Subject: Folding quadcopter for power line inspection

We inspect pylons, lines and bridges for grid operators. To save climbs, we want a folding quadcopter that one technician can carry to the tower and fly. We need 60 a year.

It should hover for 20 minutes on one battery. Please aim at a take-off mass of 1,900 g and 170 W in hover, since our vans can recharge only so many packs in a shift. Our chargers take four-cell lithium polymer packs, 14.8 V. Packs must be changed without tools.

Camera and mount together may weigh 390 g. The camera is our own compact zoom: body 102 x 57 x 24 mm, lens 34 mm long, 150 g, with a 1/4-20 thread under the middle of its body. It must look straight up and straight down, and stay level when the aircraft banks 25 degrees. Looking ahead, it needs a view 60 degrees wide with no propeller in it.

Folded, the aircraft goes into a case compartment of 900 x 260 x 230 mm. Propellers may travel separately. The arms must open and lock by hand.

It works outdoors and gets caught in showers. It must survive level landings at 1.5 m/s, and a 50 N sideways push on a motor with the arms locked. If a knock cracks part of an arm, the motor must not drop onto a live line.

Making cost, without the camera, should stay under 2,400 euros each, and all tooling together under 3,000 euros. The maker is a small precision metalwork shop with one fitter for assembly. It cannot cut carbon laminate.

**Design reasoning**

**What the brief sets**

- Weight is 1.9 x 9.81 = 18.6 N, or 4.7 N a rotor in hover. I size each rotor for 14 N, three times that, and still 2.4 times the 5.8 N that the aircraft's real mass of 2,385 g asks.
- Full thrust bends an arm at its fold with 14 N x 0.306 m = 4.3 N m.
- A level landing at 1.5 m/s puts ½ x 0.475 kg x 1.5² = 0.53 J into each of four legs.
- A 50 N push on a motor turns the arm about its fold with 50 x 0.306 = 15.3 N m.

**1. Large, slow propellers**

Four 457 mm discs have 0.656 m² of area and need an ideal 63 W to hover. With blade, motor and electronic losses I estimate 170 W. Discs of 381 mm would need a fifth more, about 200 W.

Twenty minutes at 170 W would take 57 Wh, and a 14.8 V, 5 Ah pack holds 74 Wh. But the aircraft is heavier than the brief asks: with that pack it would weigh 2,190 g, draw 210 W and use 70 Wh, which leaves no safe reserve. I therefore use a 7 Ah pack of 104 Wh. It adds 188 g, and 20 minutes then take 80 Wh.

**2. Rotors on a rectangle, for the view ahead**

The rotors stand 420 mm from the centre, on arms 35 degrees from the cross axis. The camera rides in front of the nose. From the front of its lens, the tangents to the front discs leave about 75 degrees free. A square with the same diagonal leaves about 44 and fails.

Arms at 30 degrees would open the view further, but then the rotors of a side pair are 420 mm apart and their discs overlap. At 35 degrees they pass with 25 mm.

**3. Front arms fold forward, rear arms back**

Each arm turns 55 degrees about a hinge 114 mm from the centre. The folded aircraft measures 788 x 232 x 201 mm without propellers.

Folding the front arms back along the body loses. The body is 224 mm wide, so struts beside it, with their motors, would need about 282 mm.

**4. Two struts an arm, with the propeller between them**

A single 20 mm carbon tube would be stiff enough and lighter than a pair. One crack would drop the motor, though. I use two bought 13 x 11 mm carbon tubes, one 50 mm above the other.

The lower strut carries the motor seat. A fixed 7 mm mast runs through the 8 mm bore of the motor's hollow shaft and ties the seat to the upper strut, so frame loads bypass the motor bearings. A loose sleeve on top of the mast comes out to let the propeller leave sideways.

**5. Aluminium plates, far apart**

Two 2 mm plates of 7075-T6 stand 66 mm apart and hold all four hinges. Carbon laminate would be lighter, but the shop cannot cut it. A 90 N landing load, 129 mm outboard of the hinge, becomes a couple of 90 x 129 / 68 = 171 N in the planes of the plates. Slots lighten the lower plate, and its fork lets the battery pass.

**6. A pin locks the fold**

A friction clamp with two faces at 5 mm mean radius and 0.2 friction would need 7.7 kN, which a finger-tightened screw cannot give. Instead, a sprung 5 mm pin, 16 mm from the pivot, enters a reamed hole at either end of the fold. The 50 N push loads it with 50 x 306 / 16 = 956 N. The spring resists the finger with 4 to 7 N.

**7. Springy landing bows**

Under each arm is a bow of 10 x 1.5 mm glass fibre rod, 100 mm in radius. I estimate 16 mm of give at 90 N, which stores 0.72 J. The stress is then about 670 of the rod's 1,000 MPa.

**8. Torque on each axis**

| Axis | Needed | Available |
|---|---|---|
| Rotor | about 0.15 N m in hover, 0.35 at 14 N | 0.25 N m rated, 0.35 for seconds at 11 A |
| Camera roll | 0.39 kg x 9.81 x 31 mm = 0.12 N m | servo, 0.2 N m rated |
| Camera tilt | 0.39 kg x 9.81 x 28.5 mm = 0.11 N m | same servo |

The camera figures put the whole 390 g at the tripod seat, which is harsher than the real balance. The roll shaft's two bearings are 9 mm apart and the camera hangs 84.5 mm ahead of the front one, so the couple on them is about 36 N at rest. The roll unit stands on four silicone dampers and bears up against two more.

**9. A body without moulds**

One injection mould for a shell would use up the tooling money. Shells, covers, clips and battery tray are therefore laser sintered in PA12. Belly and dome are 0.9 mm thick, the side wall 1.0.

The battery tray slides in from the tail. It hangs 14 mm below the belly, since the 7 Ah pack is 49 mm high, and stays 88 mm above the ground. Its runners lie at unequal heights, so it enters one way round only. Two sprung tongues hold it, and a thumb screw holds the door.

**10. Boards and wires**

A speed controller sits in each motor pod, against a thermal pad under the aluminium seat. Its harness runs inside the lower strut, loops round the pivot and enters the body through a slit bush. Camera wires pass through the hollow roll shaft and tilt axle. The flight board rides on four soft dampers.

**Making**

- Plates and propeller clamps: laser cut; the plates' pivot and lock holes are reamed in a jig.
- Yoke, cradle and screen panel: laser cut 5052 sheet; yoke and cradle are then bent.
- Boards: FR4, etched, reflowed and coated.
- Root blocks, motor seats, strut heads: milled, with pockets and bores that ordinary cutters reach.
- Spacers, pins, knobs, masts, sleeves, shaft, axle: turned; the lock pin is hardened and ground.
- Lock springs: coiled from 0.5 mm stainless steel wire.
- PA12 pieces: sintered, with openings to clear the powder.
- Bought: motors, propellers, struts, bow rod, servos, bearings, battery, radios, receiver, height sensor, dampers, screws.

**Assembly and service**

1. Fit the middle shell and spacers to the lower plate, then sensor, radios and power board.
2. Set in the roll unit and screw down its rails. Add shaft, yoke, tilt unit and camera.
3. Fit the flight board, then the upper plate.
4. Build each drive, and bond seat and head onto both struts together, with the arm clamped flat. Draw in the wires, then fit controller, pod cover and bow.
5. Slide in one arm at a time. Fit pivot, stop screw, lock pin and knob, and plug it in.
6. Fit receiver, lower and upper shell, battery and door.

With the upper and lower shells off, an arm comes out whole, because its plug passes the 14 mm hole in the side wall.

**Check against the brief**

- Mass 1,900 g: missed. My sum of pieces and wires is about 2,385 g, of which the 7 Ah pack and its deeper tray and door cost 195 g over a 5 Ah pack. I know no cheap way to shed 485 g: a single tube an arm, carbon plates and the smaller pack are all ruled out above. Would the buyer accept the heavier aircraft?
- Hover at 170 W: missed at that mass; 170 x (2,385/1,900)^1.5 = 239 W. Can the vans still recharge enough packs for a shift at that draw?
- 20 minutes: to be tested. By estimate it takes 239 W x 20/60 h = 80 of 104 Wh, which a timed hover must confirm. Flights must end after 80 Wh, to keep 23% in reserve.
- Four-cell pack, changed without tools: met, with each pack taped into a tray of its own.
- Camera and mount, 390 g: met; yoke, tilt drive, cradle and camera are about 240 g, and the roll servo with its carrier and bearings adds about 50.
- Camera travel: met, 90 degrees up and down, 30 each way in roll against the 25 asked.
- View ahead: met, about 75 degrees against 60.
- Case: met, 788 x 232 x 201 mm without propellers, in 900 x 260 x 230. At 2.4 kg one technician can carry it.
- Arms worked by hand: met, each knob moves 3.5 mm against 4 to 7 N.
- 50 N push and 1.5 m/s landing: to be tested. At 2,385 g the landing puts ½ x 0.596 kg x 1.5² = 0.67 J into each leg, and with the rotors stopped the weight adds 5.8 N x 16 mm = 0.09 J. A bow stores only 0.72 J at 90 N, so bow, clips and plates must first be worked out for a higher load.
- Cracked arm: missed for the root block and pivot, which are single; not yet shown for a strut. Full thrust bends the one left to only 14 x 306 x 6.5 / 683 = 41 MPa, but its bonds and the mast's M3 screws have to be worked out. An aramid cord must tie both struts of each arm to the upper plate, with slack for the fold but clear of the propeller. Its anchors, path and length have still to be worked out, and a drop test has to prove it.
- Showers: to be tested. Boards are coated and pods drain, but the body is not sealed. Camera and tilt servo stand in the open; unless both are rated for rain, they need a cover, which isn't in the model yet.
- Cost: not costed. Quotes for 60 a year, with the one fitter's hours, must be held against 2,400 euros each, and jigs and other tooling against 3,000. Sintered plastics, laser-cut sheet and bought tube and rod serve it.

Weak spots that stay open:

- Play at pin and pivot lets a rotor shake sideways by an estimated 2 to 3 mm. A tapered pin tip and closer fits must take it up.
- The arms' sideways mode may fall to about 27 Hz, which the rotors pass on running up to 39 Hz. The first aircraft needs a tap test, and a stiffer lock if that confirms it.
- On its dampers the camera mount droops by an estimated 0.6 degrees at rest, which the tilt servo's trim must cancel.
- Each propeller takes three screws with fresh thread lock, which is slow in the field. Screws with a nylon patch must replace these.

The model that follows doesn't have the cords. Until they are fitted and proven, the open points above are settled, and a timed hover has proven the pack, the aircraft is not released.

design.py (build123d, millimetres) builds the pieces and their assembly, and ends with product, the parts list, where each made piece names the folder of its shop programs. Its other words: bodies: what moves as one, the first standing still; joins: how the copies of a body hold; joints: a tree, each at 0 in the pose drawn; stops: copies that meet at the end of a range; springs: their two ends; order: each copy with the way it comes from, and how far; show: about six seconds of the product at work; yearly: how many are made in a year; spec: the ratings, loads, sizes and flows of such a product; drives: what moves each axis; tools: tool points with their payload; balances: it walks, flies, swims or balances; harnesses: wires and cables with their ends, holds and runs, cut to length. Part 1 of 3:

FILE: design.py
"""Folding quadcopter for the inspection of power lines. The nose points to -x; it stands on its landing bows."""
import math
from itertools import accumulate

from build123d import *


# ---- Layout
ROTOR_R, HINGE_R = 420, 114  # from the centre, along an arm
SWEEP = 35  # of each arm from the cross axis
FOLD = 90 - SWEEP  # front arms fold forward, rear arms back
ARM_L = ROTOR_R - HINGE_R
# Name, heading, hand (1: turns and folds anticlockwise from above), heading of the blades
ARMS = [("front right", 90 + SWEEP, 1, 127), ("front left", 270 - SWEEP, -1, 86), ("rear left", 270 + SWEEP, 1, 3), ("rear right", 90 - SWEEP, -1, 43)]
LOWER_STRUT_Z, UPPER_STRUT_Z = 120, 170

# ---- Holes for standard parts
M2_CLEAR, M3_CLEAR, M3_CORE = 2.4, 3.4, 2.5
TAPPING_PILOT, TAPPING_CLEAR, BOSS_D = 1.75, 2.5, 5.5  # 2.2 screws for plastics
INSERT_D, CLINCH_D = 4, 4.2  # M3 heat-set insert; M3 clinch nut and standoff
LEAD_IN, PRESS = 0.3, 0.01
BEARING_6700, BEARING_688, BEARING_MF106 = (10, 11.4, 15, 4), (8, 10.6, 16, 5), (6, 7.2, 10, 3)  # bore, inner ring, outside, width
RIM_688, RIM_MF106 = (18, 1.1), (11.2, 0.6)  # their flanges

# ---- Centre frame
PLATE_T = 2
FLOOR_Z, CEILING_Z = 112, 178  # the plates' inner faces
MID_Z = (FLOOR_Z + CEILING_Z) / 2
SPACER_R, SPACER_D, SPACER_BORE, SPACER_TAP = 80, 5.5, M3_CORE, 7  # drawn tube
LEG_W, BAR_W, EAR_R = 16, 14, 11
PEG_U, PEG_D, SHELF_T = -18, 5, 2.4  # from a hinge: pegs of the middle shell, which takes the shear between the plates
RING_R, GUSSET_HOLE = 49, 12  # the plates' legs meet their middle part here; the upper plate's gussets are pierced
RAIL_Y, RAIL_W, RAIL_X = 35, 14, (-30, 70)  # the lower plate's fork round the battery
LEG_SLOT_R, LEG_SLOT_W, BAR_SLOT_Y, RAIL_SLOTS_X, BAR_SLOT_W = (52, 69), 8, (5, 25), [(12, 19), (39, 46)], 5  # lightening slots on the lower plate's centre lines
FRAME_SCREWS = [(x, side * RAIL_Y) for x in (4, RAIL_X[1]) for side in (1, -1)]
BELLY_SCREWS = [(x, side * RAIL_Y) for x in (-13, 55) for side in (1, -1)]
DOME_SCREW_X, DOME_SCREW_R = -12, 63
GPS_PITCH, GPS_W, GPS_RISE = 40, 48, 6

# ---- Shell: half of its plan, and rows of (height, share of the plan)
PLAN = [(-46, 0), (-47, 25), (-52, 50), (-62, 72), (-69, 87), (-66, 96), (-55, 100), (-38, 105), (-18, 110), (8, 112), (40, 104), (70, 87), (100, 62), (120, 43), (130, 30), (133, 15), (133, 0)]
SHELL_ROWS = [(102, 0.8), (104, 0.87), (107, 0.915), (FLOOR_Z, 0.955), (121, 0.984), (135, 1), (152, 0.998), (168, 0.978), (CEILING_Z, 0.94),
              (187, 0.875), (193, 0.76), (197.7, 0.57), (200.7, 0.3)]
CROWN_X = 45
BELLY_Z, CROWN_Z = SHELL_ROWS[0][0], SHELL_ROWS[-1][0]
SKIN, THIN_WALL, WALL, GAP = 0.9, 1.0, 1.2, 0.5  # belly and dome; side wall and covers; ribs and tunnel
RIM_W, RAIN_LIP = 4, 2  # the lip stands up inside the dome
LUG_R, LUG_ROOT_R, LUG_L, LUG_Z = 12, 17, 42, 105.5
POCKET_R = 13
WIRE_HOLE_D, WIRE_HOLE_U = 14, -19  # passes an arm's plug, and is then closed by a slit bush
LEDGE_Z, LEDGE_L = 150, 11  # the front arms' wires are tied to ledges
WIRE_Z = LEDGE_Z + 2.4
RIB_X, RIB_H = (-26, 4, 34), 6  # floor ribs that carry the modules
MODULE_PITCH = RIB_X[1] - RIB_X[0]
SONAR_AT, SONAR_D = (RIB_X[0] + MODULE_PITCH / 2, -54), 14
RADIO_X, RADIO_Y = RIB_X[1] + MODULE_PITCH / 2, 78
MODULES = [SONAR_AT, (RADIO_X, -RADIO_Y), (RADIO_X, RADIO_Y)]
MODULE_SCREWS = [(x + side * MODULE_PITCH / 2, y) for x, y in MODULES for side in (1, -1)]
MODULE_SOCKET, MODULE_AERIAL = -6, 6  # along a radio's board
TIE_POST = (RIB_X[2], 59)

# ---- Battery
BATTERY = (132, 50, 49)
TRAY_X, TRAY_W, TRAY_BOTTOM, TRAY_TOP = (-22, 116.4), 54, 88, 141.5  # it hangs below the belly; the pack may be 4 longer and 2 wider, and swell by 3
TAPE_T = 0.4  # each pack stays in a tray of its own
RUNNERS, RUNNER_H, RUNNER_W = {-1: 115, 1: 120}, 2.2, 2.4  # side and height: the tray goes in one way round only
TRAY_NOSE, FLARE_X, FLARE = 3, (122, 128), 1.6  # lead-in of the tray and of the grooves
DETENT_X, DETENT_Z, DETENT_L, DETENT_BITE, DETENT_RAMP = -14, (127, 139), 12, 0.7, 35  # two tongues hold the tray with 9 N
GRIP_L, GRIP_W, GRIP_Z = 14, 24, 108
TUNNEL_END = 100  # of its roof
ROOF_WINDOWS, ROOF_WINDOW_W = [(-18, -4), (2, 13), (19, 36)], 44  # between the rails' webs; the roof stays shut under the power board
SIDE_WINDOWS, SIDE_WINDOW_Z, END_WINDOW_Z = [(-2, 30), (37, 69), (76, 108)], (125, 137), (119, 136)  # they cool the pack; the rear two pass through the tunnel too
DOOR_X, DOOR_TOP, DOOR_TAB, DOOR_SCREW_Z = 135, 159, 2.5, 165

# ---- Arm root, from the hinge axis and the middle between the plates
BLOCK_W, BLOCK_H = 12, 64.3
WEB_U = (11.5, 20.5)
SPIGOTS_Z = (LOWER_STRUT_Z - MID_Z, UPPER_STRUT_Z - MID_Z)
KNUCKLE_T, KNUCKLE_R, THROAT_R = (3.8, 7.5), 5, 3  # lower and upper
PIVOT_D, PIVOT_L, PIVOT_WASHER = 4, CEILING_Z - FLOOR_Z + 2 * PLATE_T, 1.5  # the washer spans the screw's neck
BUSH_D, BUSH_L, BUSH_FLANGE, BUSH_T = 5.5, (4, 6), 9.5, 0.75  # flanged polymer bushes 4 x 5.5, seat H7
STOP_U, STOP_M, STOP_SLOT = 8.5, 3, 5.8  # a cap screw's head runs in the slot
WIRE_BORE, BUNDLE_D = 6.5, 5
ROOT_BUSH_U = (14, 22)
LOCK_U, LOCK_BORE, LOCK_TRAVEL, LOCK_PLAY = 16, 5, 3.5, 0.04
PIN_Z, PIN_L, PIN_TIP = -1.5, 37, 0.5
WAIST_D, WAIST_Z, WAIST_RAMP = 3.5, (9, 28), 1.5  # the pin slides on a land at each end; 1100 N at its tip gives 450 MPa here
KNOB_Z, KNOB_D, KNOB_L, KNOB_STEM, KNOB_M, KNOB_FLAT, KNOB_SLOT = 3, 8, 4, 3.5, 2.5, 1.9, 3.9
KNOB_THREAD, KNOB_RELIEF, KNOB_NECK = 3.8, (1.9, 0.8), WEB_U[1] - LOCK_U - KNOB_FLAT + 0.4
SPRING_D, SPRING_WIRE, SPRING_L, SPRING_FREE, SPRING_COILS = 4.6, 0.5, 14, 19, 10

# ---- Struts and bows
STRUT_D, STRUT_WALL = 13, 1  # carbon tube: on a firm root the pair rings at 60 Hz and more, and the rotors hover at 39
BOND = 0.1
SPIGOT_D, SPIGOT_L, SPIGOT_BORE = STRUT_D - 2 * STRUT_WALL - BOND, 18, 9
ROOT_HOLLOW, HEAD_HOLLOW = SPIGOT_L - 1, SPIGOT_L + 2  # depth of the spigots' bores
BOW_W, BOW_T = 10, 1.5
BOW_R, BOW_ANGLE, BOW_LEG = 100, 88, 14  # centre line; each half turns through the angle, and its leg lies in a clip
CLIP_D, CLIP_L, CLIP_SLIT, CLIP_SOCKET = 16.2, 16, 0.8, (13, 8)
CLIP_PITCH, CLIP_EAR, CLIP_EAR_W, CAP_BOSS = 20.8, 3.4, 7, 6.5
CHEEK_L, CHEEK_T, CHEEK_Z = 9, 1.6, (-6, 3.5)
CLIP_SCREWS = [(0, side * CLIP_PITCH / 2) for side in (1, -1)]

# ---- Motor pod, from the rotor axis and the motor's mounting face
MOTOR_Z = LOWER_STRUT_Z - STRUT_D / 2
SEAT_T, BARREL_W, BARREL_H, BARREL_R, BARREL_END, SOCKET_L = 2.5, 15.4, 14.2, 6, -28, 20
DUCT_U, DUCT_W, DUCT_TOP, DUCT_BORE = (-46, -29.5), 11, 11.4, SPIGOT_BORE  # wire pocket in the barrel
LEAD_U, LEAD_SLOT, LEAD_Z = -23, (16, 7), 2.2  # the motor's leads pass here and are potted
POD_ROWS = [(0, 22, 9, 59), (-4.5, 21.4, 8.4, 54), (-9.5, 19.5, 6.5, 44.5), (-14.5, 15.6, 4.5, 31), (-17.5, 11, 3.5, 19), (-19, 6.5, 2.5, 9)]  # depth, nose radius, tail radius, length between them
POD_TAIL = -POD_ROWS[0][2] - POD_ROWS[0][3]
SEAT_BUSH_U = (POD_TAIL + SOCKET_L - 1, DUCT_U[0] + 1)
POD_SCREWS, POD_FLOOR, DRAIN_D = [(18, 0), (-43, 10.2), (-43, -10.2)], 2.5, 3
# Blind pockets under the seat (x, y, length, width); it keeps its full thickness from the barrel to the motor's rear screws and the mast
SEAT_POCKETS, SEAT_POCKET_DEPTH, SEAT_POCKET_R = [(-56, 0, 16, 13), (-0.5, 13.5, 10, 13), (-0.5, -13.5, 10, 13), (11, 0, 7, 10), (15, 7.5, 5.6, 5.6), (15, -7.5, 5.6, 5.6)], 1.5, 2.7
MOTOR_D, MOTOR_H, MOTOR_PCD = 45, 28.5, 25  # 4008 outrunner, four M3
MOTOR_SHAFT, MOTOR_BORE, MOTOR_GROOVE, MOTOR_STUD = 10, 8, 9.6, 6.5  # its hollow shaft
STATOR_D, STATOR_TUBE, MOTOR_BEARINGS = 40, 18, (3, 14.5)
PAD_U, PAD_W, ESC_RISE = (-19, -12), 26, 3  # the pad lies behind all six transistors
ESC_T, ESC_OUTLINE = 1.0, [(-39, 7), (-36, 11), (-30, 12.9), (-14, 16.3), (-6, 17.1), (8.6, 17.1), (11, 15), (13.5, 10)]  # half of it
ESC_SCREWS, ESC_HOLE, ESC_BOSS = [(x, side * y) for x, y in ((-28, 10.4), (7.6, 14.4)) for side in (1, -1)], 2.2, 4.6

# ---- Rotor
PROP_D, PROP_HUB, PROP_T, PROP_HOLES = 457, 27, 5, 20  # bore 10, two M3 holes, which a straight key reaches beside the strut head
CLAMP_W, CLAMP_T = 16, 2
# Radius, chord, leading edge ahead of the radius, blade angle, thickness
BLADE_ROWS = [(6, 12, 6, 0, 4.4), (14, 12.5, 6.3, 2, 4.3), (22, 15, 7, 9, 4), (34, 27, 8, 18, 3.4), (48, 35, 9, 22, 3), (68, 37, 9.5, 20, 2.8), (95, 35, 9.5, 15, 2.5), (125, 30, 9, 11, 2.2),
              (160, 25, 8, 9, 1.9), (192, 21, 7, 7.5, 1.6), (214, 18, 6, 6.5, 1.4), (PROP_D / 2, 13, 3.5, 6, 1.1)]
HEAD_D, HEAD_L, HEAD_T = 12, 10, 4
# The mast stands still in the motor's shaft and ties the struts together. With its sleeve out, the propeller lifts off and leaves sideways.
MAST_D, MAST_FOOT, MAST_SEAT, MAST_PLAY, MAST_TAP = 7, (12, 1.5), 0.8, 0.08, 8
SLEEVE_D, SLEEVE_BORE, SLEEVE_L = 8, 3.2, 15
MAST_L = UPPER_STRUT_Z - HEAD_D / 2 - SLEEVE_L - MOTOR_Z + MAST_SEAT
BOW_U = (WEB_U[1] + ARM_L + POD_TAIL) / 2
LOWER_STRUT_L = ARM_L + POD_TAIL + SOCKET_L - WEB_U[1]
UPPER_STRUT_L = ARM_L - HEAD_L - WEB_U[1]

# ---- Camera mount; x as in the product, heights from the roll axis
GIMBAL_Z, TILT_X = 154, -124
ROLL, TILT, OVERRUN = 30, 90, 5
YOKE_X, YOKE_W, YOKE_H, YOKE_T, YOKE_R = -54, 156, 18, 2, 45  # outer faces; it floats 5 clear of the nose
FLANGE_D, FLANGE_T, FLANGE_PCD, COLLAR_D = 19, 3, 14.5, 10
ROLL_BEARINGS, ROLL_BARREL, NOSE_HOLE = (-42, -33), 21, 18
CLIP_GROOVE, CLIP_T, SHIM_T = 7, 0.9, 0.5  # E-clip DIN 6799 7; the shim is picked to suit the sintered carrier
WINDOW_X, WINDOW_W = (-25, -13.5), 5  # the wires leave the roll shaft here
ROLL_SERVO_X, CARRIER_Y, CARRIER_H, CARRIER_T = 2.8, 24, 12, 2.5
CHEEK_NOSE_W, CHEEK_THROAT = 16, 19  # the carrier's cheeks: outside at the barrel's front, and inside at its back, where the rear bearing's flange passes
SERVO_L, SERVO_W, SERVO_AXIS, SERVO_EARS, SERVO_EAR_T = 22.8, 12.2, 6.1, 32.3, 2.5
SERVO_DOWN, SERVO_UP, SERVO_COLLAR, SERVO_TOP = 15.9, 6.8, 10.8, 13.8  # from the ears' underside
SERVO_HOLES, SERVO_LEAD, SPLINE_D = (-19.2, 8.6), -11, 4.8  # 21-tooth spline
SHAFT_END, SHAFT_BORE, SPLINE_L, SPLINE_ROOT, SPLINE_PLAY = ROLL_SERVO_X - SERVO_COLLAR - 0.4, 5, 3, 4.3, 0.04
GROMMET_HOLE = 7
HORN_D, HORN_PCD, HORN_T, HORN_TOP = 19, 14, 2.5, 15
HOUSING_H, HOUSING_L, HOUSING_FLOOR, TILT_STOP_T = 16, 25, 18, 3.5
TILT_SERVO_Y = -YOKE_W / 2 + YOKE_T + HOUSING_FLOOR
CAMERA, CAMERA_Y, LENS_Y = (24, 102, 57), 12, -6
LENS_STEPS = [(40, 6), (36, 16), (32, 12)]  # diameter, length
CRADLE_T, CRADLE_W, CRADLE_Y, LIP_W, LIP_H = 1.5, 20, (TILT_SERVO_Y + HORN_TOP, 73.5), 30, 9
TRIPOD_D = 6.35  # 1/4-20 UNC, ISO 1222
AXLE_M, AXLE_PITCH, AXLE_BORE, AXLE_THREAD, AXLE_JOURNAL, AXLE_HEAD = 5, 0.5, 3.3, 4.7, 6.3, (7.8, 3)

# ---- Dampers and boards
DAMPER_H, DAMPER_R, DAMPER_NECK, DAMPER_FLANGE, DAMPER_Y, TABLE_W = 7, 5.6, 6, 8, 41, 13
DAMPER_LIP = WALL + 1.4
# The roll carrier is a lever: it stands on four balls in the nose and bears up against two under the rails. Each is pressed with about 1.3 N, and none is pulled.
ROLL_DAMPERS, NOSE_DAMPERS_Y, ROLL_TABLE_Z = (-39, 28), (DAMPER_Y, DAMPER_Y + TABLE_W), 144
FLIGHT_DAMPERS, DAMPER_RAIL_Z, DAMPER_RAIL_POSTS = (-12, 40), (154, 158), (-1, 16)
POST_H, POST_PILOT = 8.5, 7  # the rails' screws go 5.5 into their posts
BOARD_T, SOCKET_H = 1.6, 4.2
FLIGHT_X, FLIGHT_W, FLIGHT_PITCH, FLIGHT_RISE = sum(FLIGHT_DAMPERS) / 2, 54, 45, 4
SCREEN_Z = DAMPER_RAIL_Z[1] + DAMPER_H
POWER_X, POWER_Z, POWER_SIZE = 68, 147.5, (62, 53)
POWER_HOLES = [(x, y) for x in (-22, 27.5) for y in (-23, 23)]
ARM_PLUGS = [(POWER_X + x, side) for x, side in ((-11, 1), (-11, -1), (3.5, -1), (3.5, 1))]  # x and side, in the order of the arms
ROLL_PLUG_Y = -12.5
FLIGHT_PLUGS = {"gimbal": -4, "sonar": 4, "radio": 17, "video": 7, "gps": 22}  # x
POWER_HOLE, PEG_INSET, LINK_Y, GPS_PLUG_Y = 2.7, 4.6, 2.8, 16
ESC_SUPPLY_U, ESC_SIGNAL_U, PHASE_PITCH = -32.5, -36.3, 4.6
# The flight board's sockets, from pin 1 on. No two are alike: the roll servo has a JST ZH, and each JST GH its own pin count.
LINK_NETS = ["+5V_SERVO", "+5V_SERVO", "GND", "THROTTLE1", "THROTTLE2", "THROTTLE3", "THROTTLE4", "AMPS", "VOLTS", "GND", "GND", "+5V", "+5V"]
GIMBAL_NETS = ["+5V_SERVO", "TILT", "GND", "+5V_CAMERA", "TRIGGER", "VIDEO", "GND"]
ROLL_NETS, SONAR_NETS, VIDEO_NETS = ["+5V_SERVO", "ROLL", "GND"], ["+5V", "ECHO", "GND"], ["+5V", "+5V", "GND", "VIDEO", "GND"]
RADIO_NETS, GPS_NETS = ["+5V", "RADIO_TX", "RADIO_RX", "GND"], ["+5V", "GPS_TX", "GPS_RX", "SCL", "SDA", "GND"]

UP = (Align.CENTER, Align.CENTER, Align.MIN)
CUT = Mode.SUBTRACT


# ---- Shared features
def polar(radius, angle):
    return radius * math.cos(math.radians(angle)), radius * math.sin(math.radians(angle))


def corners(length, width):
    return [(a * length / 2, b * width / 2) for a in (-1, 1) for b in (-1, 1)]


def block(x, y, z, mode=Mode.ADD):
    """A box between two values on each axis."""
    with Locations((sum(x) / 2, sum(y) / 2, sum(z) / 2)):
        Box(abs(x[1] - x[0]), abs(y[1] - y[0]), abs(z[1] - z[0]), mode=mode)


def across(width):
    return -width / 2, width / 2


def rounds(d, z0, z1, places=((0, 0),), mode=Mode.ADD, plane=Plane.XY):
    """Bosses or holes between two heights over a plane."""
    with Locations(*[plane.location * Pos(x, y, min(z0, z1)) for x, y in places]):
        Cylinder(d / 2, abs(z1 - z0), align=UP, mode=mode)


def lead_in(d, z, way, places=((0, 0),), plane=Plane.XY):
    """The chamfer at a hole's mouth, which opens up (1) or down (-1)."""
    with Locations(*[plane.location * Pos(x, y, z - way * LEAD_IN / 2) for x, y in places]):
        Cone(*(d / 2, d / 2 + LEAD_IN)[::way], LEAD_IN, mode=CUT)


def bar(a, b, width, mode=Mode.ADD):
    """A strip or slot with round ends, in a sketch."""
    with Locations(((a[0] + b[0]) / 2, (a[1] + b[1]) / 2)):
        SlotCenterToCenter(math.dist(a, b), width, rotation=math.degrees(math.atan2(b[1] - a[1], b[0] - a[0])), mode=mode)


def round_corners(radius):
    """Fillets the inside corners of the sketch so far."""
    offset(amount=radius)
    offset(amount=-radius)


def teardrop(nose, tail, length):
    """Two circles, at x = 0 and x = -length, joined by their tangents."""
    angle = 90 + math.degrees(math.asin((nose - tail) / length))
    (ax, ay), (bx, by) = polar(nose, angle), polar(tail, angle)
    with BuildSketch() as shape:
        with BuildLine():
            ThreePointArc((ax, -ay), (nose, 0), (ax, ay))
            Line((ax, ay), (bx - length, by))
            ThreePointArc((bx - length, by), (-length - tail, 0), (bx - length, -by))
            Line((bx - length, -by), (ax, -ay))
        make_face()
    return shape.face()


def turned(*profile, plane=Plane.XY):
    """A profile of (diameter, height) revolved about the plane's normal."""
    with BuildPart() as piece:
        with BuildSketch(Plane(plane.origin, x_dir=plane.x_dir, z_dir=-plane.y_dir)):
            with BuildLine():
                Polyline(*[(d / 2, z) for d, z in profile], close=True)
            make_face()
        revolve(axis=Axis(plane.origin, plane.z_dir))
    return piece.part


def spigot(plane):
    """The plug that a strut is bonded on."""
    return turned((0, 0), (SPIGOT_D, 0), (SPIGOT_D, SPIGOT_L - LEAD_IN), (SPIGOT_D - 2 * LEAD_IN, SPIGOT_L), (0, SPIGOT_L), plane=plane)


HINGES = [Rot(0, 0, heading) * Pos(HINGE_R, 0, 0) for _, heading, _, _ in ARMS]
SPACERS = [polar(SPACER_R, heading) for _, heading, _, _ in ARMS]
PEGS = [hinge * Pos(PEG_U, 0) for hinge in HINGES]
RING_X, RING_Y = polar(RING_R, 90 - SWEEP)
DOME_SCREWS = [(x, side * y) for x, y in ((DOME_SCREW_X, RING_Y), polar(DOME_SCREW_R, 90 - SWEEP)) for side in (1, -1)]
GPS_SCREWS = [(RING_X, y) for y in across(GPS_PITCH)]
POWER_SCREWS = [(POWER_X + x, y) for x, y in POWER_HOLES]
MOTOR_SCREWS = [polar(MOTOR_PCD / 2, 45 + 90 * k) for k in range(4)]
PROP_SCREWS = [(0, y) for y in across(PROP_HOLES)]
FLANGE_SCREWS = [polar(FLANGE_PCD / 2, 45 + 90 * k) for k in range(4)]
NOSE_DAMPERS = [(ROLL_DAMPERS[0], side * y) for y in NOSE_DAMPERS_Y for side in (1, -1)]
TAIL_DAMPERS, SOFT_DAMPERS, DAMPER_RAIL_SCREWS = ([(x, y) for x in xs for y in across(2 * DAMPER_Y)] for xs in (ROLL_DAMPERS[1:], FLIGHT_DAMPERS, DAMPER_RAIL_POSTS))
BOW_KNEE = Vector(*polar(BOW_R, BOW_ANGLE - 90)) + (0, BOW_R + BOW_T / 2)  # where the arc ends: along the arm, and height
BOW_WAY = Vector(*polar(1, BOW_ANGLE))
BOW_END = BOW_KNEE + BOW_WAY * BOW_LEG
CLIP_REACH = (LOWER_STRUT_Z - BOW_END.Y) / BOW_WAY.Y  # from the bow's end to the strut's axis
CLIP_U = (BOW_END + BOW_WAY * CLIP_REACH).X


# ---- Shells
def sections(bottom, top, wall):
    """The body's outlines from one of its rows to another, drawn in by a wall."""
    plan = [Vector(x - CROWN_X, y) for x, y in PLAN + [(x, -y) for x, y in PLAN[-2:0:-1]]]
    run = [0, *accumulate((b - a).length for a, b in zip(plan, plan[1:] + plan[:1]))]
    normals = [Vector(0, 0, 1).cross((p - plan[k - 1]).normalized() + (plan[(k + 1) % len(plan)] - p).normalized()).normalized() for k, p in enumerate(plan)]
    faces = []
    for k, (z, share) in enumerate(SHELL_ROWS):
        if not bottom <= z <= top:
            continue
        (z0, s0), (z1, s1) = SHELL_ROWS[max(k - 1, 0)], SHELL_ROWS[min(k + 1, len(SHELL_ROWS) - 1)]
        leans = [math.atan2((s0 - s1) * p.dot(n), z1 - z0) for p, n in zip(plan, normals)]
        drop = {BELLY_Z: -1, FLOOR_Z: 0, CEILING_Z: 0, CROWN_Z: 1}.get(z, sum(map(math.sin, leans)) / len(leans))
        points = [p * share - n * wall * (1 - drop * math.sin(lean)) / math.cos(lean) + (CROWN_X, 0, z - wall * drop) for p, n, lean in zip(plan, normals, leans)]
        rim = Edge.make_spline(points, periodic=True, parameters=run)
        faces.append(Face(Wire([rim.trim(0, 0.5), rim.trim(0.5, 1)])))  # right and left half
    return faces


def body(bottom, top, wall=0.0):
    """The shield-shaped body between two of its rows, or the room that a wall leaves in it."""
    with BuildPart() as solid:
        loft(sections(bottom, top, wall))
    return solid.part


def lug(wall=0.0):
    """The fairing under a hinge, or the room in it."""
    with BuildPart() as fairing:
        extrude(Pos(0, 0, LUG_Z + wall) * teardrop(LUG_R - wall, LUG_ROOT_R - wall, LUG_L), amount=FLOOR_Z - LUG_Z - wall, dir=(0, 0, 1))
        fillet(fairing.edges().group_by(Axis.Z)[0], 5 - wall)
    return fairing.part


def make_lower_shell():
    seat = FLOOR_Z - PLATE_T
    with BuildPart() as room:
        add(body(BELLY_Z, FLOOR_Z, SKIN))
        with Locations(*HINGES):
            add(lug(SKIN))
        rounds(9, BELLY_Z, seat, BELLY_SCREWS, CUT)  # screw bosses
    with BuildPart() as shell:
        add(body(BELLY_Z, FLOOR_Z))
        with Locations(*HINGES):
            add(lug())
        add(room.part, mode=CUT)
        rounds(6.6, BELLY_Z - 1, seat - 2, BELLY_SCREWS, CUT)
        rounds(M3_CLEAR, BELLY_Z, FLOOR_Z, BELLY_SCREWS, CUT)
        rounds(SONAR_D + 2 * GAP, BELLY_Z - 1, seat, [SONAR_AT], CUT)
        block((TRAY_X[0] - GAP, DOOR_X), across(TRAY_W + 2 * GAP), (BELLY_Z - 1, FLOOR_Z + 1), CUT)
    return shell.part


def tie_ledge():
    """A finger for a cable tie, with a hook at its end."""
    block((-LEDGE_L, 0), across(4), (LEDGE_Z - 2.5, LEDGE_Z))
    block((-LEDGE_L, WALL - LEDGE_L), across(4), (LEDGE_Z - 4, LEDGE_Z))


def web(x, thickness, side, *outline):
    """A wall across the body, from its (y, z) corners on the right side."""
    with BuildSketch(Plane.YZ.offset(x)) as wall:
        Polygon(*[(side * y, z) for y, z in outline[::side]], align=None)
    extrude(wall.sketch, amount=thickness / 2, both=True)


DETENT_FLAT = 1
DETENT_SLOPE = 1 / math.tan(math.radians(DETENT_RAMP))


def detent(side):
    """A tongue cut free in the tunnel's wall, with a ramped nose that clicks into the tray."""
    inner, tip, root, (low, high) = TRAY_W / 2 + GAP, DETENT_X - 3, DETENT_X + DETENT_L, DETENT_Z
    wall, rise = (side * inner, side * (inner + WALL)), GAP + DETENT_BITE
    block((tip - 1, root), wall, (low - 1, high + 1), CUT)
    block((tip, root), wall, DETENT_Z)
    with BuildSketch(Plane.XY.offset(low)) as nose:
        with Locations(Pos(DETENT_X, side * (inner - rise / 2)) * Rot(0, 0, 90 + 90 * side)):
            Trapezoid(DETENT_FLAT + 2 * rise * DETENT_SLOPE, rise, DETENT_RAMP)
    extrude(nose.sketch, amount=high - low)


def windows(plane, spans, height, depth):
    """A row of openings with round corners, cut to a depth on both sides of a plane."""
    with BuildSketch(plane) as row:
        for span in spans:
            with Locations((sum(span) / 2, sum(height) / 2)):
                RectangleRounded(span[1] - span[0], height[1] - height[0], 5)
    extrude(row.sketch, amount=depth, both=True, mode=CUT)


def make_middle_shell():
    """The side wall with its hinge pockets; inside it the battery tunnel and all that carries the electrics."""
    side_y, roof = TRAY_W / 2 + GAP, TRAY_TOP + GAP
    wall_y, front, low = side_y + WALL, TRAY_X[0], FLOOR_Z - 1
    table_x, table_y, post_z = (PLAN[3][0], ROLL_DAMPERS[0] + TABLE_W / 2), NOSE_DAMPERS_Y[1] + TABLE_W / 2, DAMPER_RAIL_Z[0]
    shelf = teardrop(POCKET_R + 3, PEG_D, -PEG_U)
    with BuildPart() as inside:
        block((front - WALL, DOOR_X), across(2 * wall_y), (low, roof + WALL))
        windows(Plane.XY.offset(roof), ROOF_WINDOWS, across(ROOF_WINDOW_W), WALL)
        windows(Plane.XZ, SIDE_WINDOWS[1:], SIDE_WINDOW_Z, wall_y)
        windows(Plane.YZ.offset(front), [across(ROOF_WINDOW_W)], END_WINDOW_Z, WALL)
        for x in RIB_X:
            block((x - WALL / 2, x + WALL / 2), across(2 * HINGE_R), (low, FLOOR_Z + RIB_H - GAP))
        rounds(BOSS_D, low, FLOOR_Z + RIB_H, MODULE_SCREWS)
        rounds(9, low, FLOOR_Z + RIB_H, FRAME_SCREWS)
        for x, y in FRAME_SCREWS:
            block((x - 3, x + 3), (0, y), (low, FLOOR_Z + RIB_H))
        rounds(BOSS_D, roof, POWER_Z, POWER_SCREWS)
        rounds(BOSS_D, post_z - POST_H, post_z, DAMPER_RAIL_SCREWS)
        for side, z in RUNNERS.items():
            for x, more in ((front - WALL, 0), (FLARE_X[0], FLARE)):  # round the groove
                block((x, DOOR_X), (0, side * (wall_y + RUNNER_W)), (z - WALL - more, z + RUNNER_H + GAP + WALL + more))
            block((table_x[0], front), (side * side_y, side * wall_y), (roof - 12, roof))  # web to the nose
            block(table_x, (side * side_y, side * table_y), (ROLL_TABLE_Z - WALL, ROLL_TABLE_Z))  # table for two dampers
            for y in (wall_y, table_y - TABLE_W + WALL / 2, table_y):
                block(table_x, (side * (y - WALL), side * y), (ROLL_TABLE_Z - 6, ROLL_TABLE_Z))
            web(table_x[1] - WALL / 2, WALL, side, (side_y, low), (DAMPER_Y, low), (table_y, ROLL_TABLE_Z - 6), (table_y, ROLL_TABLE_Z), (side_y, ROLL_TABLE_Z))
            for x in DAMPER_RAIL_POSTS:
                web(x, WALL, side, (side_y, FLOOR_Z + RIB_H), (DAMPER_Y + 2, post_z - POST_H), (DAMPER_Y - 2, post_z - 1), (side_y, roof))
            with Locations((TIE_POST[0], side * TIE_POST[1])):
                rounds(5, low, LEDGE_Z)
                tie_ledge()
            web(TIE_POST[0], WALL, side, (DAMPER_Y, low), (TIE_POST[1], low), (TIE_POST[1], roof - 6))  # brace
        rounds(DAMPER_NECK, ROLL_TABLE_Z - WALL, ROLL_TABLE_Z, NOSE_DAMPERS, CUT)
        block((DOOR_X - 14, DOOR_X), across(2 * HINGE_R), (DOOR_SCREW_Z - 1, DOOR_SCREW_Z + 1))  # rib behind the door's screw
        with Locations(*HINGES):
            rounds(2 * (POCKET_R + THIN_WALL), low, CEILING_Z + 1)
            rounds(WIRE_HOLE_D + 2 * WALL, WIRE_HOLE_U, 0, [(0, WIRE_Z)], plane=Plane.YZ)
        for z in (low, CEILING_Z - SHELF_T):  # shelves under the pegs
            with BuildSketch(Plane.XY.offset(z)):
                with Locations(*HINGES):
                    add(shelf)
            extrude(amount=SHELF_T + 1)
    with BuildPart() as room:
        add(body(FLOOR_Z, CEILING_Z, THIN_WALL))
        block(across(400), across(400), (FLOOR_Z + WALL, CEILING_Z - WALL), Mode.INTERSECT)
        add(body(FLOOR_Z, CEILING_Z, RIM_W))  # leaves a flange at each rim
        add(inside.part, mode=CUT)
    with BuildPart() as lip:
        for inset, mode in ((RIM_W - LEAD_IN - THIN_WALL, Mode.ADD), (RIM_W - LEAD_IN, CUT)):
            extrude(sections(CEILING_Z, CEILING_Z, inset)[0], amount=RAIN_LIP, dir=(0, 0, 1), mode=mode)
        with Locations(*HINGES):
            rounds(2 * (POCKET_R + 2.5), CEILING_Z, CEILING_Z + RAIN_LIP, mode=CUT)
            block((-HINGE_R, 0), across(LEG_W + 4), (CEILING_Z, CEILING_Z + RAIN_LIP), CUT)
    with BuildPart() as shell:
        add(body(FLOOR_Z, CEILING_Z))
        add(room.part, mode=CUT)
        add(lip.part)
        with Locations(*HINGES):
            rounds(2 * POCKET_R, low, CEILING_Z + 1, mode=CUT)
            rounds(WIRE_HOLE_D, WIRE_HOLE_U, 0, [(0, WIRE_Z)], CUT, Plane.YZ)
        block((front, DOOR_X), across(2 * side_y), (low, roof), CUT)
        for side, z in RUNNERS.items():  # grooves with flared mouths
            top = z + RUNNER_H + GAP
            with BuildSketch(Plane.XZ):
                Polygon((front, z), (FLARE_X[0], z), (FLARE_X[1], z - FLARE), (DOOR_X, z - FLARE), (DOOR_X, top + FLARE), (FLARE_X[1], top + FLARE), (FLARE_X[0], top), (front, top), align=None)
            extrude(amount=-side * (side_y + RUNNER_W), mode=CUT)
            detent(side)
        block((TUNNEL_END, DOOR_X), across(2 * side_y), (low, DOOR_TOP + GAP), CUT)
        rounds(9, DOOR_X - 10, DOOR_X - DOOR_TAB, [(0, DOOR_SCREW_Z)], plane=Plane.YZ)
        rounds(INSERT_D, DOOR_X - 10, DOOR_X, [(0, DOOR_SCREW_Z)], CUT, Plane.YZ)
        rounds(NOSE_HOLE, YOKE_X, ROLL_BEARINGS[0], [(0, GIMBAL_Z)], CUT, Plane.YZ)
        rounds(INSERT_D, low, FLOOR_Z + RIB_H, FRAME_SCREWS, CUT)
        rounds(TAPPING_PILOT, low, FLOOR_Z + RIB_H, MODULE_SCREWS, CUT)
        rounds(TAPPING_PILOT, roof, POWER_Z, POWER_SCREWS, CUT)
        rounds(TAPPING_PILOT, post_z - POST_PILOT, post_z, DAMPER_RAIL_SCREWS, CUT)
        lead_in(TAPPING_PILOT, post_z, 1, DAMPER_RAIL_SCREWS)
        with Locations(*HINGES):  # the upper plate rests on its spacers alone
            block((SPACER_R - HINGE_R, 0), across(LEG_W + 4), (CEILING_Z - 0.4, CEILING_Z + 1), CUT)
        with Locations(*PEGS):
            for z, way in ((FLOOR_Z, -1), (CEILING_Z, 1)):
                add(turned((0, z - way), (PEG_D, z - way), (PEG_D, z + way * (PLATE_T - GAP)), (PEG_D - 2 * GAP, z + way * PLATE_T), (0, z + way * PLATE_T)))
    return shell.part


def make_upper_shell():
    seat = CEILING_Z + PLATE_T
    with BuildPart() as room:
        add(body(CEILING_Z, CROWN_Z, SKIN))
        rounds(9, seat, seat + 30, DOME_SCREWS, CUT)  # screw wells
    with BuildPart() as shell:
        add(body(CEILING_Z, CROWN_Z))
        add(room.part, mode=CUT)
        with Locations(*HINGES):  # the upper plate's ears come out here
            rounds(2 * (POCKET_R + 1.5), CEILING_Z - 1, seat + GAP, mode=CUT)
            block((DOME_SCREW_R + 5 - HINGE_R, 0), across(LEG_W + 2 * GAP), (CEILING_Z - 1, seat + GAP), CUT)
        rounds(6.6, seat + 2, seat + 30, DOME_SCREWS, CUT)
        rounds(M3_CLEAR, CEILING_Z, seat + 3, DOME_SCREWS, CUT)
    return shell.part


def runners(x0, x1):
    """The ribs by which tray and door slide in the tunnel's grooves; their front ends taper."""
    for side, z in RUNNERS.items():
        with BuildSketch(Plane.XZ.offset(-side * (TRAY_W / 2 - THIN_WALL))) as rib:
            Polygon((x0, z + 0.7), (x0 + 2, z), (x1, z), (x1, z + RUNNER_H), (x0 + 2, z + RUNNER_H), (x0, z + RUNNER_H - 0.7), align=None)
        extrude(rib.sketch, amount=-side * (RUNNER_W + THIN_WALL))


def make_battery_tray():
    front, back = TRAY_X
    with BuildPart() as room:
        block((front + THIN_WALL, back - WALL), across(TRAY_W - 2 * THIN_WALL), (TRAY_BOTTOM + THIN_WALL, TRAY_TOP))
        chamfer(room.edges().filter_by(Axis.Z).group_by(Axis.X)[0], TRAY_NOSE - 0.7)
    with BuildPart() as tray:
        block(TRAY_X, across(TRAY_W), (TRAY_BOTTOM, TRAY_TOP))
        chamfer(tray.edges().filter_by(Axis.Z).group_by(Axis.X)[0], TRAY_NOSE)
        fillet(tray.edges().filter_by(Axis.X).group_by(Axis.Z)[0], 1.5)
        add(room.part, mode=CUT)
        windows(Plane.XZ, SIDE_WINDOWS, SIDE_WINDOW_Z, TRAY_W)
        with BuildSketch(Plane.XZ):  # notches for the detents
            with Locations((DETENT_X, sum(DETENT_Z) / 2)):
                Rectangle(DETENT_FLAT + 2 * DETENT_BITE * DETENT_SLOPE, DETENT_Z[1] - DETENT_Z[0] + 2 * GAP)
        extrude(amount=TRAY_W, both=True, mode=CUT)
        block((back - WALL, back), across(GRIP_W), (FLOOR_Z, TRAY_TOP), CUT)  # for the leads
        block((back, back + GRIP_L), across(GRIP_W), (GRIP_Z, GRIP_Z + 2))  # tab to pull it by, in the door's hollow
        rounds(4.5, *across(GRIP_W), [(back + GRIP_L - 1, GRIP_Z + 1)], plane=Plane.XZ)
        runners(front + 2 * TRAY_NOSE, back)
    return tray.part


def make_battery_door():
    with BuildPart() as door:
        block((TRAY_X[1], DOOR_X), across(TRAY_W), (TRAY_BOTTOM, DOOR_TOP))
        fillet(door.edges().group_by(Axis.X)[-1].sort_by(Axis.Z)[:3], 5)
        offset(amount=-THIN_WALL, openings=door.faces().sort_by(Axis.X)[0])
        with BuildSketch(Plane.YZ.offset(DOOR_X)):  # tab for the thumb screw
            bar((0, DOOR_TOP - 8), (0, DOOR_SCREW_Z), 13)
            with Locations((0, DOOR_SCREW_Z)):
                Circle(M3_CLEAR / 2, mode=CUT)
        extrude(amount=-DOOR_TAB)
        runners(TRAY_X[1] + 1, DOOR_X - 9)
    return door.part


# ---- Centre frame
def peg_slots():
    """They lie along the legs, so that the shell may shrink more or less."""
    with Locations(*PEGS):
        SlotOverall(PEG_D + 1.6, PEG_D + 0.2, mode=CUT)


def make_lower_plate():
    with BuildPart() as plate:
        with BuildSketch():
            bar((RAIL_X[0], -RAIL_Y), (RAIL_X[0], RAIL_Y), RAIL_W)
            for side in (1, -1):
                bar((RAIL_X[0], side * RAIL_Y), (RAIL_X[1], side * RAIL_Y), RAIL_W)
            for _, heading, _, _ in ARMS:
                bar(polar(RING_R - 3, heading), polar(HINGE_R, heading), LEG_W)
            round_corners(6)
            for _, heading, _, _ in ARMS:
                bar(*[polar(r, heading) for r in LEG_SLOT_R], LEG_SLOT_W, CUT)
            for side in (1, -1):
                bar(*[(RAIL_X[0], side * y) for y in BAR_SLOT_Y], BAR_SLOT_W, CUT)
                for ends in RAIL_SLOTS_X:
                    bar(*[(x, side * RAIL_Y) for x in ends], BAR_SLOT_W, CUT)
            with Locations(*HINGES):
                Circle(PIVOT_D / 2, mode=CUT)
            peg_slots()
            with Locations(*SPACERS, *FRAME_SCREWS):
                Circle(M3_CLEAR / 2, mode=CUT)
            with Locations(*BELLY_SCREWS):
                Circle(CLINCH_D / 2, mode=CUT)
        extrude(amount=PLATE_T)
        with Locations(*HINGES):
            lead_in(PIVOT_D, 0, -1)
    return plate.part


def make_upper_plate():
    """Each ear has the pivot hole, a lock hole for either end of the fold, and the stop slot, which ends just past them."""
    ears = [hinge * Rot(0, 0, min(0, hand * FOLD)) for hinge, (_, _, hand, _) in zip(HINGES, ARMS)]
    locks = [polar(LOCK_U, 0), polar(LOCK_U, FOLD)]
    with BuildPart() as plate:
        with BuildSketch():
            RectangleRounded(2 * RING_X + BAR_W, 2 * RING_Y + BAR_W, BAR_W / 2)
            for _, heading, _, _ in ARMS:
                bar(polar(RING_R - 5, heading), polar(HINGE_R, heading), LEG_W)
            round_corners(40)
            with Locations(*ears):
                Circle(EAR_R)
                for angle in (0, FOLD):
                    Rectangle(LOCK_U, BLOCK_W, angle, (Align.MIN, Align.CENTER))
                SlotArc(Edge.make_circle(LOCK_U, start_angle=0, end_angle=FOLD), BLOCK_W)
            round_corners(10)
            RectangleRounded(2 * RING_X - BAR_W, 2 * RING_Y - BAR_W, 12, mode=CUT)
            with Locations(*[polar(RING_R, heading) for _, heading, _, _ in ARMS]):
                Circle(GUSSET_HOLE / 2, mode=CUT)
            with Locations(*DOME_SCREWS, *GPS_SCREWS):
                Circle(CLINCH_D / 2, mode=CUT)
            peg_slots()
            with Locations(*SPACERS):
                Circle(M3_CLEAR / 2, mode=CUT)
            with Locations(*ears):
                Circle(PIVOT_D / 2, mode=CUT)
                with Locations(*locks):
                    Circle(LOCK_BORE / 2, mode=CUT)
                SlotArc(Edge.make_circle(STOP_U, start_angle=0, end_angle=FOLD), STOP_SLOT, mode=CUT)
        extrude(amount=PLATE_T)
        with Locations(*ears):
            lead_in(PIVOT_D, 0, -1)
            lead_in(LOCK_BORE, 0, -1, locks)
    return plate.part


def make_spacer():
    length, end = CEILING_Z - FLOOR_Z, SPACER_D - 2 * LEAD_IN
    with BuildPart() as spacer:
        add(turned((SPACER_BORE, 0), (end, 0), (SPACER_D, LEAD_IN), (SPACER_D, length - LEAD_IN), (end, length), (SPACER_BORE, length)))
        rounds(3, 0, SPACER_TAP, mode=CUT)
        rounds(3, length - SPACER_TAP, length, mode=CUT)
    return spacer.part


# ---- Arm
ROOT_OUTLINE = [(-BLOCK_W / 2, BLOCK_H / 2), (-BLOCK_W / 2, BLOCK_H / 2 - KNUCKLE_T[1]), (WEB_U[0], BLOCK_H / 2 - KNUCKLE_T[1]),
                (WEB_U[0], KNUCKLE_T[0] - BLOCK_H / 2), (-BLOCK_W / 2, KNUCKLE_T[0] - BLOCK_H / 2), (-BLOCK_W / 2, -BLOCK_H / 2)]  # its inboard side


def make_root_block():
    top, (lower, upper) = BLOCK_H / 2, SPIGOTS_Z
    with BuildPart() as root:
        with BuildSketch(Plane.XZ) as side:
            Polygon(*ROOT_OUTLINE, (WEB_U[1], -top), (WEB_U[1], top), align=None)
            fillet([v for v in side.vertices() if v.X == WEB_U[0]], THROAT_R)
        extrude(amount=BLOCK_W / 2, both=True)
        fillet([e for e in root.edges().filter_by(Axis.Z) if e.center().X < 0], KNUCKLE_R)
        for z in SPIGOTS_Z:
            add(spigot(Plane((WEB_U[1], 0, z), z_dir=(1, 0, 0))))
        rounds(WIRE_BORE, 0, WEB_U[1] + SPIGOT_L, [(0, lower)], CUT, Plane.YZ)  # the arm's wires pass here
        rounds(SPIGOT_BORE, WEB_U[1] + SPIGOT_L - ROOT_HOLLOW, WEB_U[1] + SPIGOT_L, [(0, lower), (0, upper)], CUT, Plane.YZ)
        rounds(BUSH_D, -top, top, mode=CUT)
        rounds(STOP_M, top - KNUCKLE_T[1] - THROAT_R, top, [(STOP_U, 0)], CUT)
        rounds(LOCK_BORE, PIN_Z - SPRING_L, top, [(LOCK_U, 0)], CUT)
        for d, u, way in ((BUSH_D, 0, 1), (BUSH_D, 0, -1), (LOCK_BORE, LOCK_U, 1)):
            lead_in(d, way * top, way, [(u, 0)])
        with BuildSketch(Plane.YZ.offset(LOCK_U)):  # the slot's ends stop the knob
            with Locations((0, KNOB_Z - LOCK_TRAVEL / 2)):
                SlotOverall(LOCK_TRAVEL + KNOB_STEM, KNOB_SLOT, rotation=90)
        extrude(amount=WEB_U[1] - LOCK_U, mode=CUT)
    return root.part


PIN_WAIST = [(LOCK_BORE - LOCK_PLAY, WAIST_Z[0]), (WAIST_D, WAIST_Z[0] + WAIST_RAMP), (WAIST_D, WAIST_Z[1] - WAIST_RAMP), (LOCK_BORE - LOCK_PLAY, WAIST_Z[1])]


def make_lock_pin():
    d = LOCK_BORE - LOCK_PLAY
    with BuildPart() as pin:
        add(turned((0, 0), (d - 2 * LEAD_IN, 0), (d, LEAD_IN), *PIN_WAIST, (d, PIN_L - PIN_TIP), (d - 2 * PIN_TIP, PIN_L), (0, PIN_L)))
        with Locations((0, 0, KNOB_Z - PIN_Z)):
            block((KNOB_FLAT, d), across(d), across(5), CUT)  # seat of the knob
            rounds(KNOB_M, -d, d, mode=CUT, plane=Plane.YZ)
    return pin.part


KNOB_PROFILE = [(KNOB_M - 0.8, -KNOB_THREAD), (KNOB_M, 0.4 - KNOB_THREAD), (KNOB_M, 0), (KNOB_STEM, 0), (KNOB_STEM, KNOB_NECK), (KNOB_D - 1, KNOB_NECK), (KNOB_D, KNOB_NECK + 0.5), (KNOB_D, KNOB_NECK + KNOB_L)]


def make_lock_knob():
    with BuildPart() as knob:
        add(turned((0, -KNOB_THREAD), *KNOB_PROFILE, (0, KNOB_NECK + KNOB_L)))
        add(turned((KNOB_RELIEF[0], -KNOB_RELIEF[1]), (KNOB_D, -KNOB_RELIEF[1]), (KNOB_D, 0), (KNOB_RELIEF[0], 0)), mode=CUT)
    return knob.part


def tube(d, wall, length):
    with BuildPart() as piece:
        with BuildSketch():
            Circle(d / 2)
            Circle(d / 2 - wall, mode=CUT)
        extrude(amount=length)
    return piece.part


def make_lower_strut():
    return tube(STRUT_D, STRUT_WALL, LOWER_STRUT_L)


def make_upper_strut():
    return tube(STRUT_D, STRUT_WALL, UPPER_STRUT_L)


def make_lock_spring():
    return tube(SPRING_D, SPRING_WIRE, SPRING_L)


def make_landing_bow():
    (kx, kz, _), (ex, ez, _) = BOW_KNEE, BOW_END
    with BuildPart() as bow:
        with BuildLine(Plane.XZ) as path:
            Line((-ex, ez), (-kx, kz))
            ThreePointArc((-kx, kz), (0, BOW_T / 2), (kx, kz))
            Line((kx, kz), (ex, ez))
        with BuildSketch(Plane((-ex, 0, ez), x_dir=(0, 1, 0), z_dir=(BOW_WAY.X, 0, -BOW_WAY.Y))):
            RectangleRounded(BOW_W, BOW_T, 0.5)
        sweep(path=path.wire())
    return bow.part


def make_bow_clip():
    """The saddle under the lower strut, with a socket for one end of the bow."""
    socket, ear = Plane((0, 0, 0), x_dir=(0, 1, 0), z_dir=(-BOW_WAY.X, 0, -BOW_WAY.Y)).offset(CLIP_REACH + BOW_LEG), (CLIP_PITCH + BOSS_D) / 2
    with BuildPart() as clip:
        with BuildSketch(Plane.YZ):
            Polygon((ear, 0), (-ear, 0), (-ear, -CLIP_EAR), (-4, -13), (4, -13), (ear, -CLIP_EAR), align=None)
        extrude(amount=CLIP_EAR_W / 2, both=True)
        rounds(CLIP_D, *across(CLIP_L), plane=Plane.YZ)
        with BuildSketch(socket):
            RectangleRounded(*CLIP_SOCKET, 2.5)
        extrude(amount=-BOW_LEG - CLIP_REACH)
        split(bisect_by=Plane.XY.offset(-CLIP_SLIT / 2), keep=Keep.BOTTOM)
        rounds(STRUT_D + BOND, *across(CLIP_L), mode=CUT, plane=Plane.YZ)
        with BuildSketch(socket):
            RectangleRounded(BOW_W + 0.3, BOW_T + 0.3, 0.5)
        extrude(amount=-BOW_LEG, mode=CUT)
        chamfer(clip.faces().sort_by(Axis.Z)[0].inner_wires()[0].edges(), LEAD_IN)
        rounds(TAPPING_CLEAR, -CLIP_EAR, 0, CLIP_SCREWS, CUT)
        rounds(4.6, -CLIP_D, -CLIP_EAR, CLIP_SCREWS, CUT)
    return clip.part


def clip_cap(width):
    """Bonded on the strut, so that the bow comes off with four screws. It butts on a fitting of this width, and its cheeks straddle that and set the bow plumb."""
    end, inner = CLIP_L / 2, width / 2 + BOND
    with BuildPart() as cap:
        with BuildSketch():
            bar(*CLIP_SCREWS, BOSS_D)
        extrude(amount=CAP_BOSS)
        rounds(CLIP_D, -end, end, plane=Plane.YZ)
        split(bisect_by=Plane.XY.offset(CLIP_SLIT / 2), keep=Keep.TOP)
        for side in (1, -1):
            cheek = (side * inner, side * (inner + CHEEK_T))
            block((0, end), (0, cheek[1]), (CLIP_SLIT / 2, CHEEK_Z[1]))
            block((end, end + CHEEK_L), cheek, (CLIP_SLIT / 2, CHEEK_Z[1]))
            block((end + GAP, end + CHEEK_L), cheek, CHEEK_Z)
        rounds(STRUT_D + BOND, -end, end, mode=CUT, plane=Plane.YZ)
        rounds(TAPPING_PILOT, 0, CAP_BOSS, CLIP_SCREWS, CUT)
    return cap.part


def make_inner_clip_cap():
    return clip_cap(BLOCK_W)


def make_outer_clip_cap():
    return clip_cap(BARREL_W)

def make_motor_seat():
    axis = [(0, LOWER_STRUT_Z - MOTOR_Z)]
    with BuildPart() as seat:
        block((POD_TAIL, BARREL_END), across(BARREL_W), (0, BARREL_H))
        fillet(seat.edges().filter_by(Axis.X).group_by(Axis.Z)[-1], BARREL_R)
        extrude(teardrop(*POD_ROWS[0][1:]), amount=BARREL_H, dir=(0, 0, 1), mode=Mode.INTERSECT)
        extrude(teardrop(*POD_ROWS[0][1:]), amount=SEAT_T, dir=(0, 0, -1))
        rounds(STRUT_D + BOND, POD_TAIL - 1, POD_TAIL + SOCKET_L, axis, CUT, Plane.YZ)
        rounds(DUCT_BORE, POD_TAIL, sum(DUCT_U) / 2, axis, CUT, Plane.YZ)
        with BuildSketch(Plane.XY.offset(DUCT_TOP)):
            with Locations((sum(DUCT_U) / 2, 0)):
                RectangleRounded(DUCT_U[1] - DUCT_U[0], DUCT_W, 3)
        extrude(amount=-DUCT_TOP - SEAT_T, mode=CUT)
        with BuildSketch():
            with Locations((LEAD_U, 0)):
                SlotOverall(*LEAD_SLOT, rotation=90)
        extrude(amount=-SEAT_T, mode=CUT)
        with BuildSketch(Plane.XY.offset(-SEAT_T)):
            for x, y, length, width in SEAT_POCKETS:
                with Locations((x, y)):
                    RectangleRounded(length, width, SEAT_POCKET_R)
        extrude(amount=SEAT_POCKET_DEPTH, mode=CUT)
        rounds(ESC_BOSS, -SEAT_T - ESC_RISE, -SEAT_T, ESC_SCREWS)
        rounds(MAST_FOOT[0], -MAST_SEAT, 0, mode=CUT)
        rounds(M3_CLEAR, -SEAT_T, 0, [(0, 0), *MOTOR_SCREWS], CUT)
        rounds(2, -SEAT_T - ESC_RISE, 0, POD_SCREWS + ESC_SCREWS, CUT)
    return seat.part


def make_pod_cover():
    with BuildPart() as room:
        bottom = POD_ROWS[-1][0]
        loft([Pos(0, 0, z * (1 + THIN_WALL / bottom)) * teardrop(nose - THIN_WALL, tail - THIN_WALL, length - 1) for z, nose, tail, length in POD_ROWS])
        rounds(6.6, bottom, 0, POD_SCREWS, CUT)
    with BuildPart() as cover:
        loft([Pos(0, 0, z) * teardrop(*row) for z, *row in POD_ROWS])
        add(room.part, mode=CUT)
        with BuildSketch(Plane.XY.offset(-POD_FLOOR)):  # screw wells, open to the side
            for x, y in POD_SCREWS:
                bar((x, y), (x, 2 * y) if y else (2 * x, 0), 4.4)
        extrude(amount=bottom, mode=CUT)
        rounds(M2_CLEAR, bottom, 0, POD_SCREWS, CUT)
        rounds(DRAIN_D, bottom, bottom + 2 * WALL, mode=CUT)
    return cover.part


def make_strut_head():
    """Its flat tab is screwed down on the mast's sleeve; the screw's play takes up the error in the struts' lengths."""
    half, back = HEAD_D / 2, Plane((-HEAD_L, 0, 0), z_dir=(-1, 0, 0))
    with BuildPart() as head:
        with BuildSketch():
            Circle(half)
            Rectangle(HEAD_L, HEAD_D, align=(Align.MAX, Align.CENTER))
        extrude(amount=half, both=True)
        block(across(HEAD_D), across(HEAD_D), (HEAD_T - half, half), CUT)
        add(spigot(back))
        rounds(SPIGOT_BORE, SPIGOT_L - HEAD_HOLLOW, SPIGOT_L, mode=CUT, plane=back)
        rounds(M3_CLEAR, -half, half, mode=CUT)
    return head.part


MAST_PROFILE = [(MAST_D - 2 * LEAD_IN, MAST_L), (MAST_D, MAST_L - LEAD_IN), (MAST_D, MAST_FOOT[1] + 0.5), (MAST_D + 1, MAST_FOOT[1]), (MAST_FOOT[0] - MAST_PLAY, MAST_FOOT[1]), (MAST_FOOT[0] - MAST_PLAY, LEAD_IN)]


def make_rotor_mast():
    with BuildPart() as mast:
        add(turned((0, MAST_L), *MAST_PROFILE, (MAST_PROFILE[-1][0] - 2 * LEAD_IN, 0), (0, 0)))
        rounds(M3_CORE, 0, MAST_L, mode=CUT)
        rounds(3, 0, MAST_TAP, mode=CUT)
        rounds(3, MAST_L - MAST_TAP, MAST_L, mode=CUT)
    return mast.part


def make_mast_sleeve():
    end = SLEEVE_D - 2 * LEAD_IN
    return turned((SLEEVE_BORE, 0), (end, 0), (SLEEVE_D, LEAD_IN), (SLEEVE_D, SLEEVE_L - LEAD_IN), (end, SLEEVE_L), (SLEEVE_BORE, SLEEVE_L))


def make_propeller_clamp():
    with BuildPart() as clamp:
        with BuildSketch():
            SlotOverall(PROP_HUB + 1, CLAMP_W, rotation=90)
            Circle(MOTOR_SHAFT / 2 + 0.15, mode=CUT)
            with Locations(*PROP_SCREWS):
                Circle(M3_CLEAR / 2, mode=CUT)
        extrude(amount=CLAMP_T)
    return clamp.part


# ---- Camera mount
ROLL_WALL = (ROLL_SERVO_X - SERVO_UP + 0.3, ROLL_SERVO_X - SERVO_EAR_T)
ROLL_BACK = ROLL_BEARINGS[1] + BEARING_688[3]
CLIP_AT = ROLL_BACK + SHIM_T
ROLL_SEAT = (ROLL_BEARINGS[0] + RIM_688[1], ROLL_BACK - RIM_688[1])
SERVO_CASE = (SERVO_AXIS - SERVO_L, SERVO_AXIS)
SERVO_WINDOW = (SERVO_CASE[0] - 0.25, SERVO_CASE[1] + 0.25)


def spline_outline(play):
    return [polar(((SPLINE_D, SPLINE_ROOT)[k % 2] + play) / 2, k * 180 / 21) for k in range(42)]


def spline(z0, z1, play=0.0, mode=Mode.ADD, plane=Plane.XY):
    """The servos' 21-tooth spline, or a socket for it."""
    with BuildSketch(plane.offset(z0)) as teeth:
        Polygon(*spline_outline(play), align=None)
    extrude(teeth.sketch, amount=z1 - z0, mode=mode)


def damper_seats(places, z, way):
    """Holes for the necks of dampers that bear on the face at z, and behind them room for their lips."""
    rounds(DAMPER_NECK, z, z + way * WALL, places, CUT)
    rounds(DAMPER_FLANGE + 1, z + way * WALL, z + way * 5, places, CUT)


def make_roll_carrier():
    (nose, tail), (near, far), edge = ROLL_DAMPERS, NOSE_DAMPERS_Y, CARRIER_H / 2
    deck, shelf = ROLL_TABLE_Z + DAMPER_H - GIMBAL_Z, DAMPER_RAIL_Z[0] - DAMPER_H - GIMBAL_Z  # under the front feet, and on the rear ones
    beam, back, inner = ROLL_SEAT[1] - GAP, tail + TABLE_W / 2, CARRIER_Y - 2
    holes, boss = [(y, 0) for y in SERVO_HOLES], (ROLL_WALL[1] - 7.5, ROLL_WALL[1])
    with BuildPart() as carrier:
        with BuildSketch(Plane.XY.offset(deck)):
            for side in (1, -1):
                bar((nose, side * near), (nose, side * far), TABLE_W)
        extrude(amount=CARRIER_T)
        block((nose, beam), across(2 * far), (deck, deck + CARRIER_T))
        block((beam - CARRIER_T, beam), across(2 * far), across(CARRIER_H))
        block((back - CARRIER_T, back), across(2 * CARRIER_Y), (shelf, edge))  # keeps the rear feet from twisting the side walls
        rounds(ROLL_BARREL, *ROLL_SEAT, plane=Plane.YZ)
        block(ROLL_WALL, across(2 * CARRIER_Y), across(HOUSING_H))
        with BuildSketch():  # two cheeks take the camera's overhang from the barrel into the side walls
            for x, width, y, mode in ((ROLL_SEAT[0], CHEEK_NOSE_W, CARRIER_Y, Mode.ADD), (ROLL_SEAT[1], CHEEK_THROAT, inner, CUT)):
                Polygon((x, -width / 2), (ROLL_WALL[0], -y), (ROLL_WALL[0], y), (x, width / 2), align=None, mode=mode)
        extrude(amount=HOUSING_H / 2, both=True)
        rounds(BOSS_D, *boss, holes, plane=Plane.YZ)
        rounds(TABLE_W, shelf - 3.5, shelf, TAIL_DAMPERS)
        for side in (1, -1):
            block((ROLL_WALL[1], back), (side * inner, side * CARRIER_Y), (shelf, edge))
            web(tail, TABLE_W, side, (inner, shelf), (near - 14, shelf), (near - 9, shelf - 3.5), (near, shelf - 3.5), (near, shelf), (near - 8, shelf), (CARRIER_Y, 2), (inner, 2))
        rounds(5, back - CARRIER_T, back, holes, CUT, Plane.YZ)  # for the screwdriver
        rounds(7, back - CARRIER_T, back, [(SERVO_LEAD, 0)], CUT, Plane.YZ)  # for the servo's plug
        rounds(BEARING_688[2] - PRESS, *ROLL_SEAT, mode=CUT, plane=Plane.YZ)  # seat of two F688 bearings
        for mouth, way in zip(ROLL_SEAT, (-1, 1)):
            lead_in(BEARING_688[2] - PRESS, mouth, way, plane=Plane.YZ)
        block(boss, SERVO_WINDOW, across(SERVO_W + GAP), CUT)
        rounds(TAPPING_PILOT, *boss, holes, CUT, Plane.YZ)
        damper_seats(NOSE_DAMPERS, deck, 1)
        damper_seats(TAIL_DAMPERS, shelf, -1)
    return carrier.part


def make_damper_rail():
    """Holds one rear ball of the roll carrier down, and carries two soft balls of the autopilot."""
    thick = DAMPER_RAIL_Z[1] - DAMPER_RAIL_Z[0]
    with BuildPart() as rail:
        with BuildSketch():
            bar(*[(x, 0) for x in FLIGHT_DAMPERS], TABLE_W)
        extrude(amount=thick)
        rounds(TAPPING_CLEAR, 0, thick, [(x, 0) for x in DAMPER_RAIL_POSTS], CUT)
        damper_seats([(ROLL_DAMPERS[1], 0)], 0, 1)
        damper_seats([(x, 0) for x in FLIGHT_DAMPERS], thick, -1)
    return rail.part
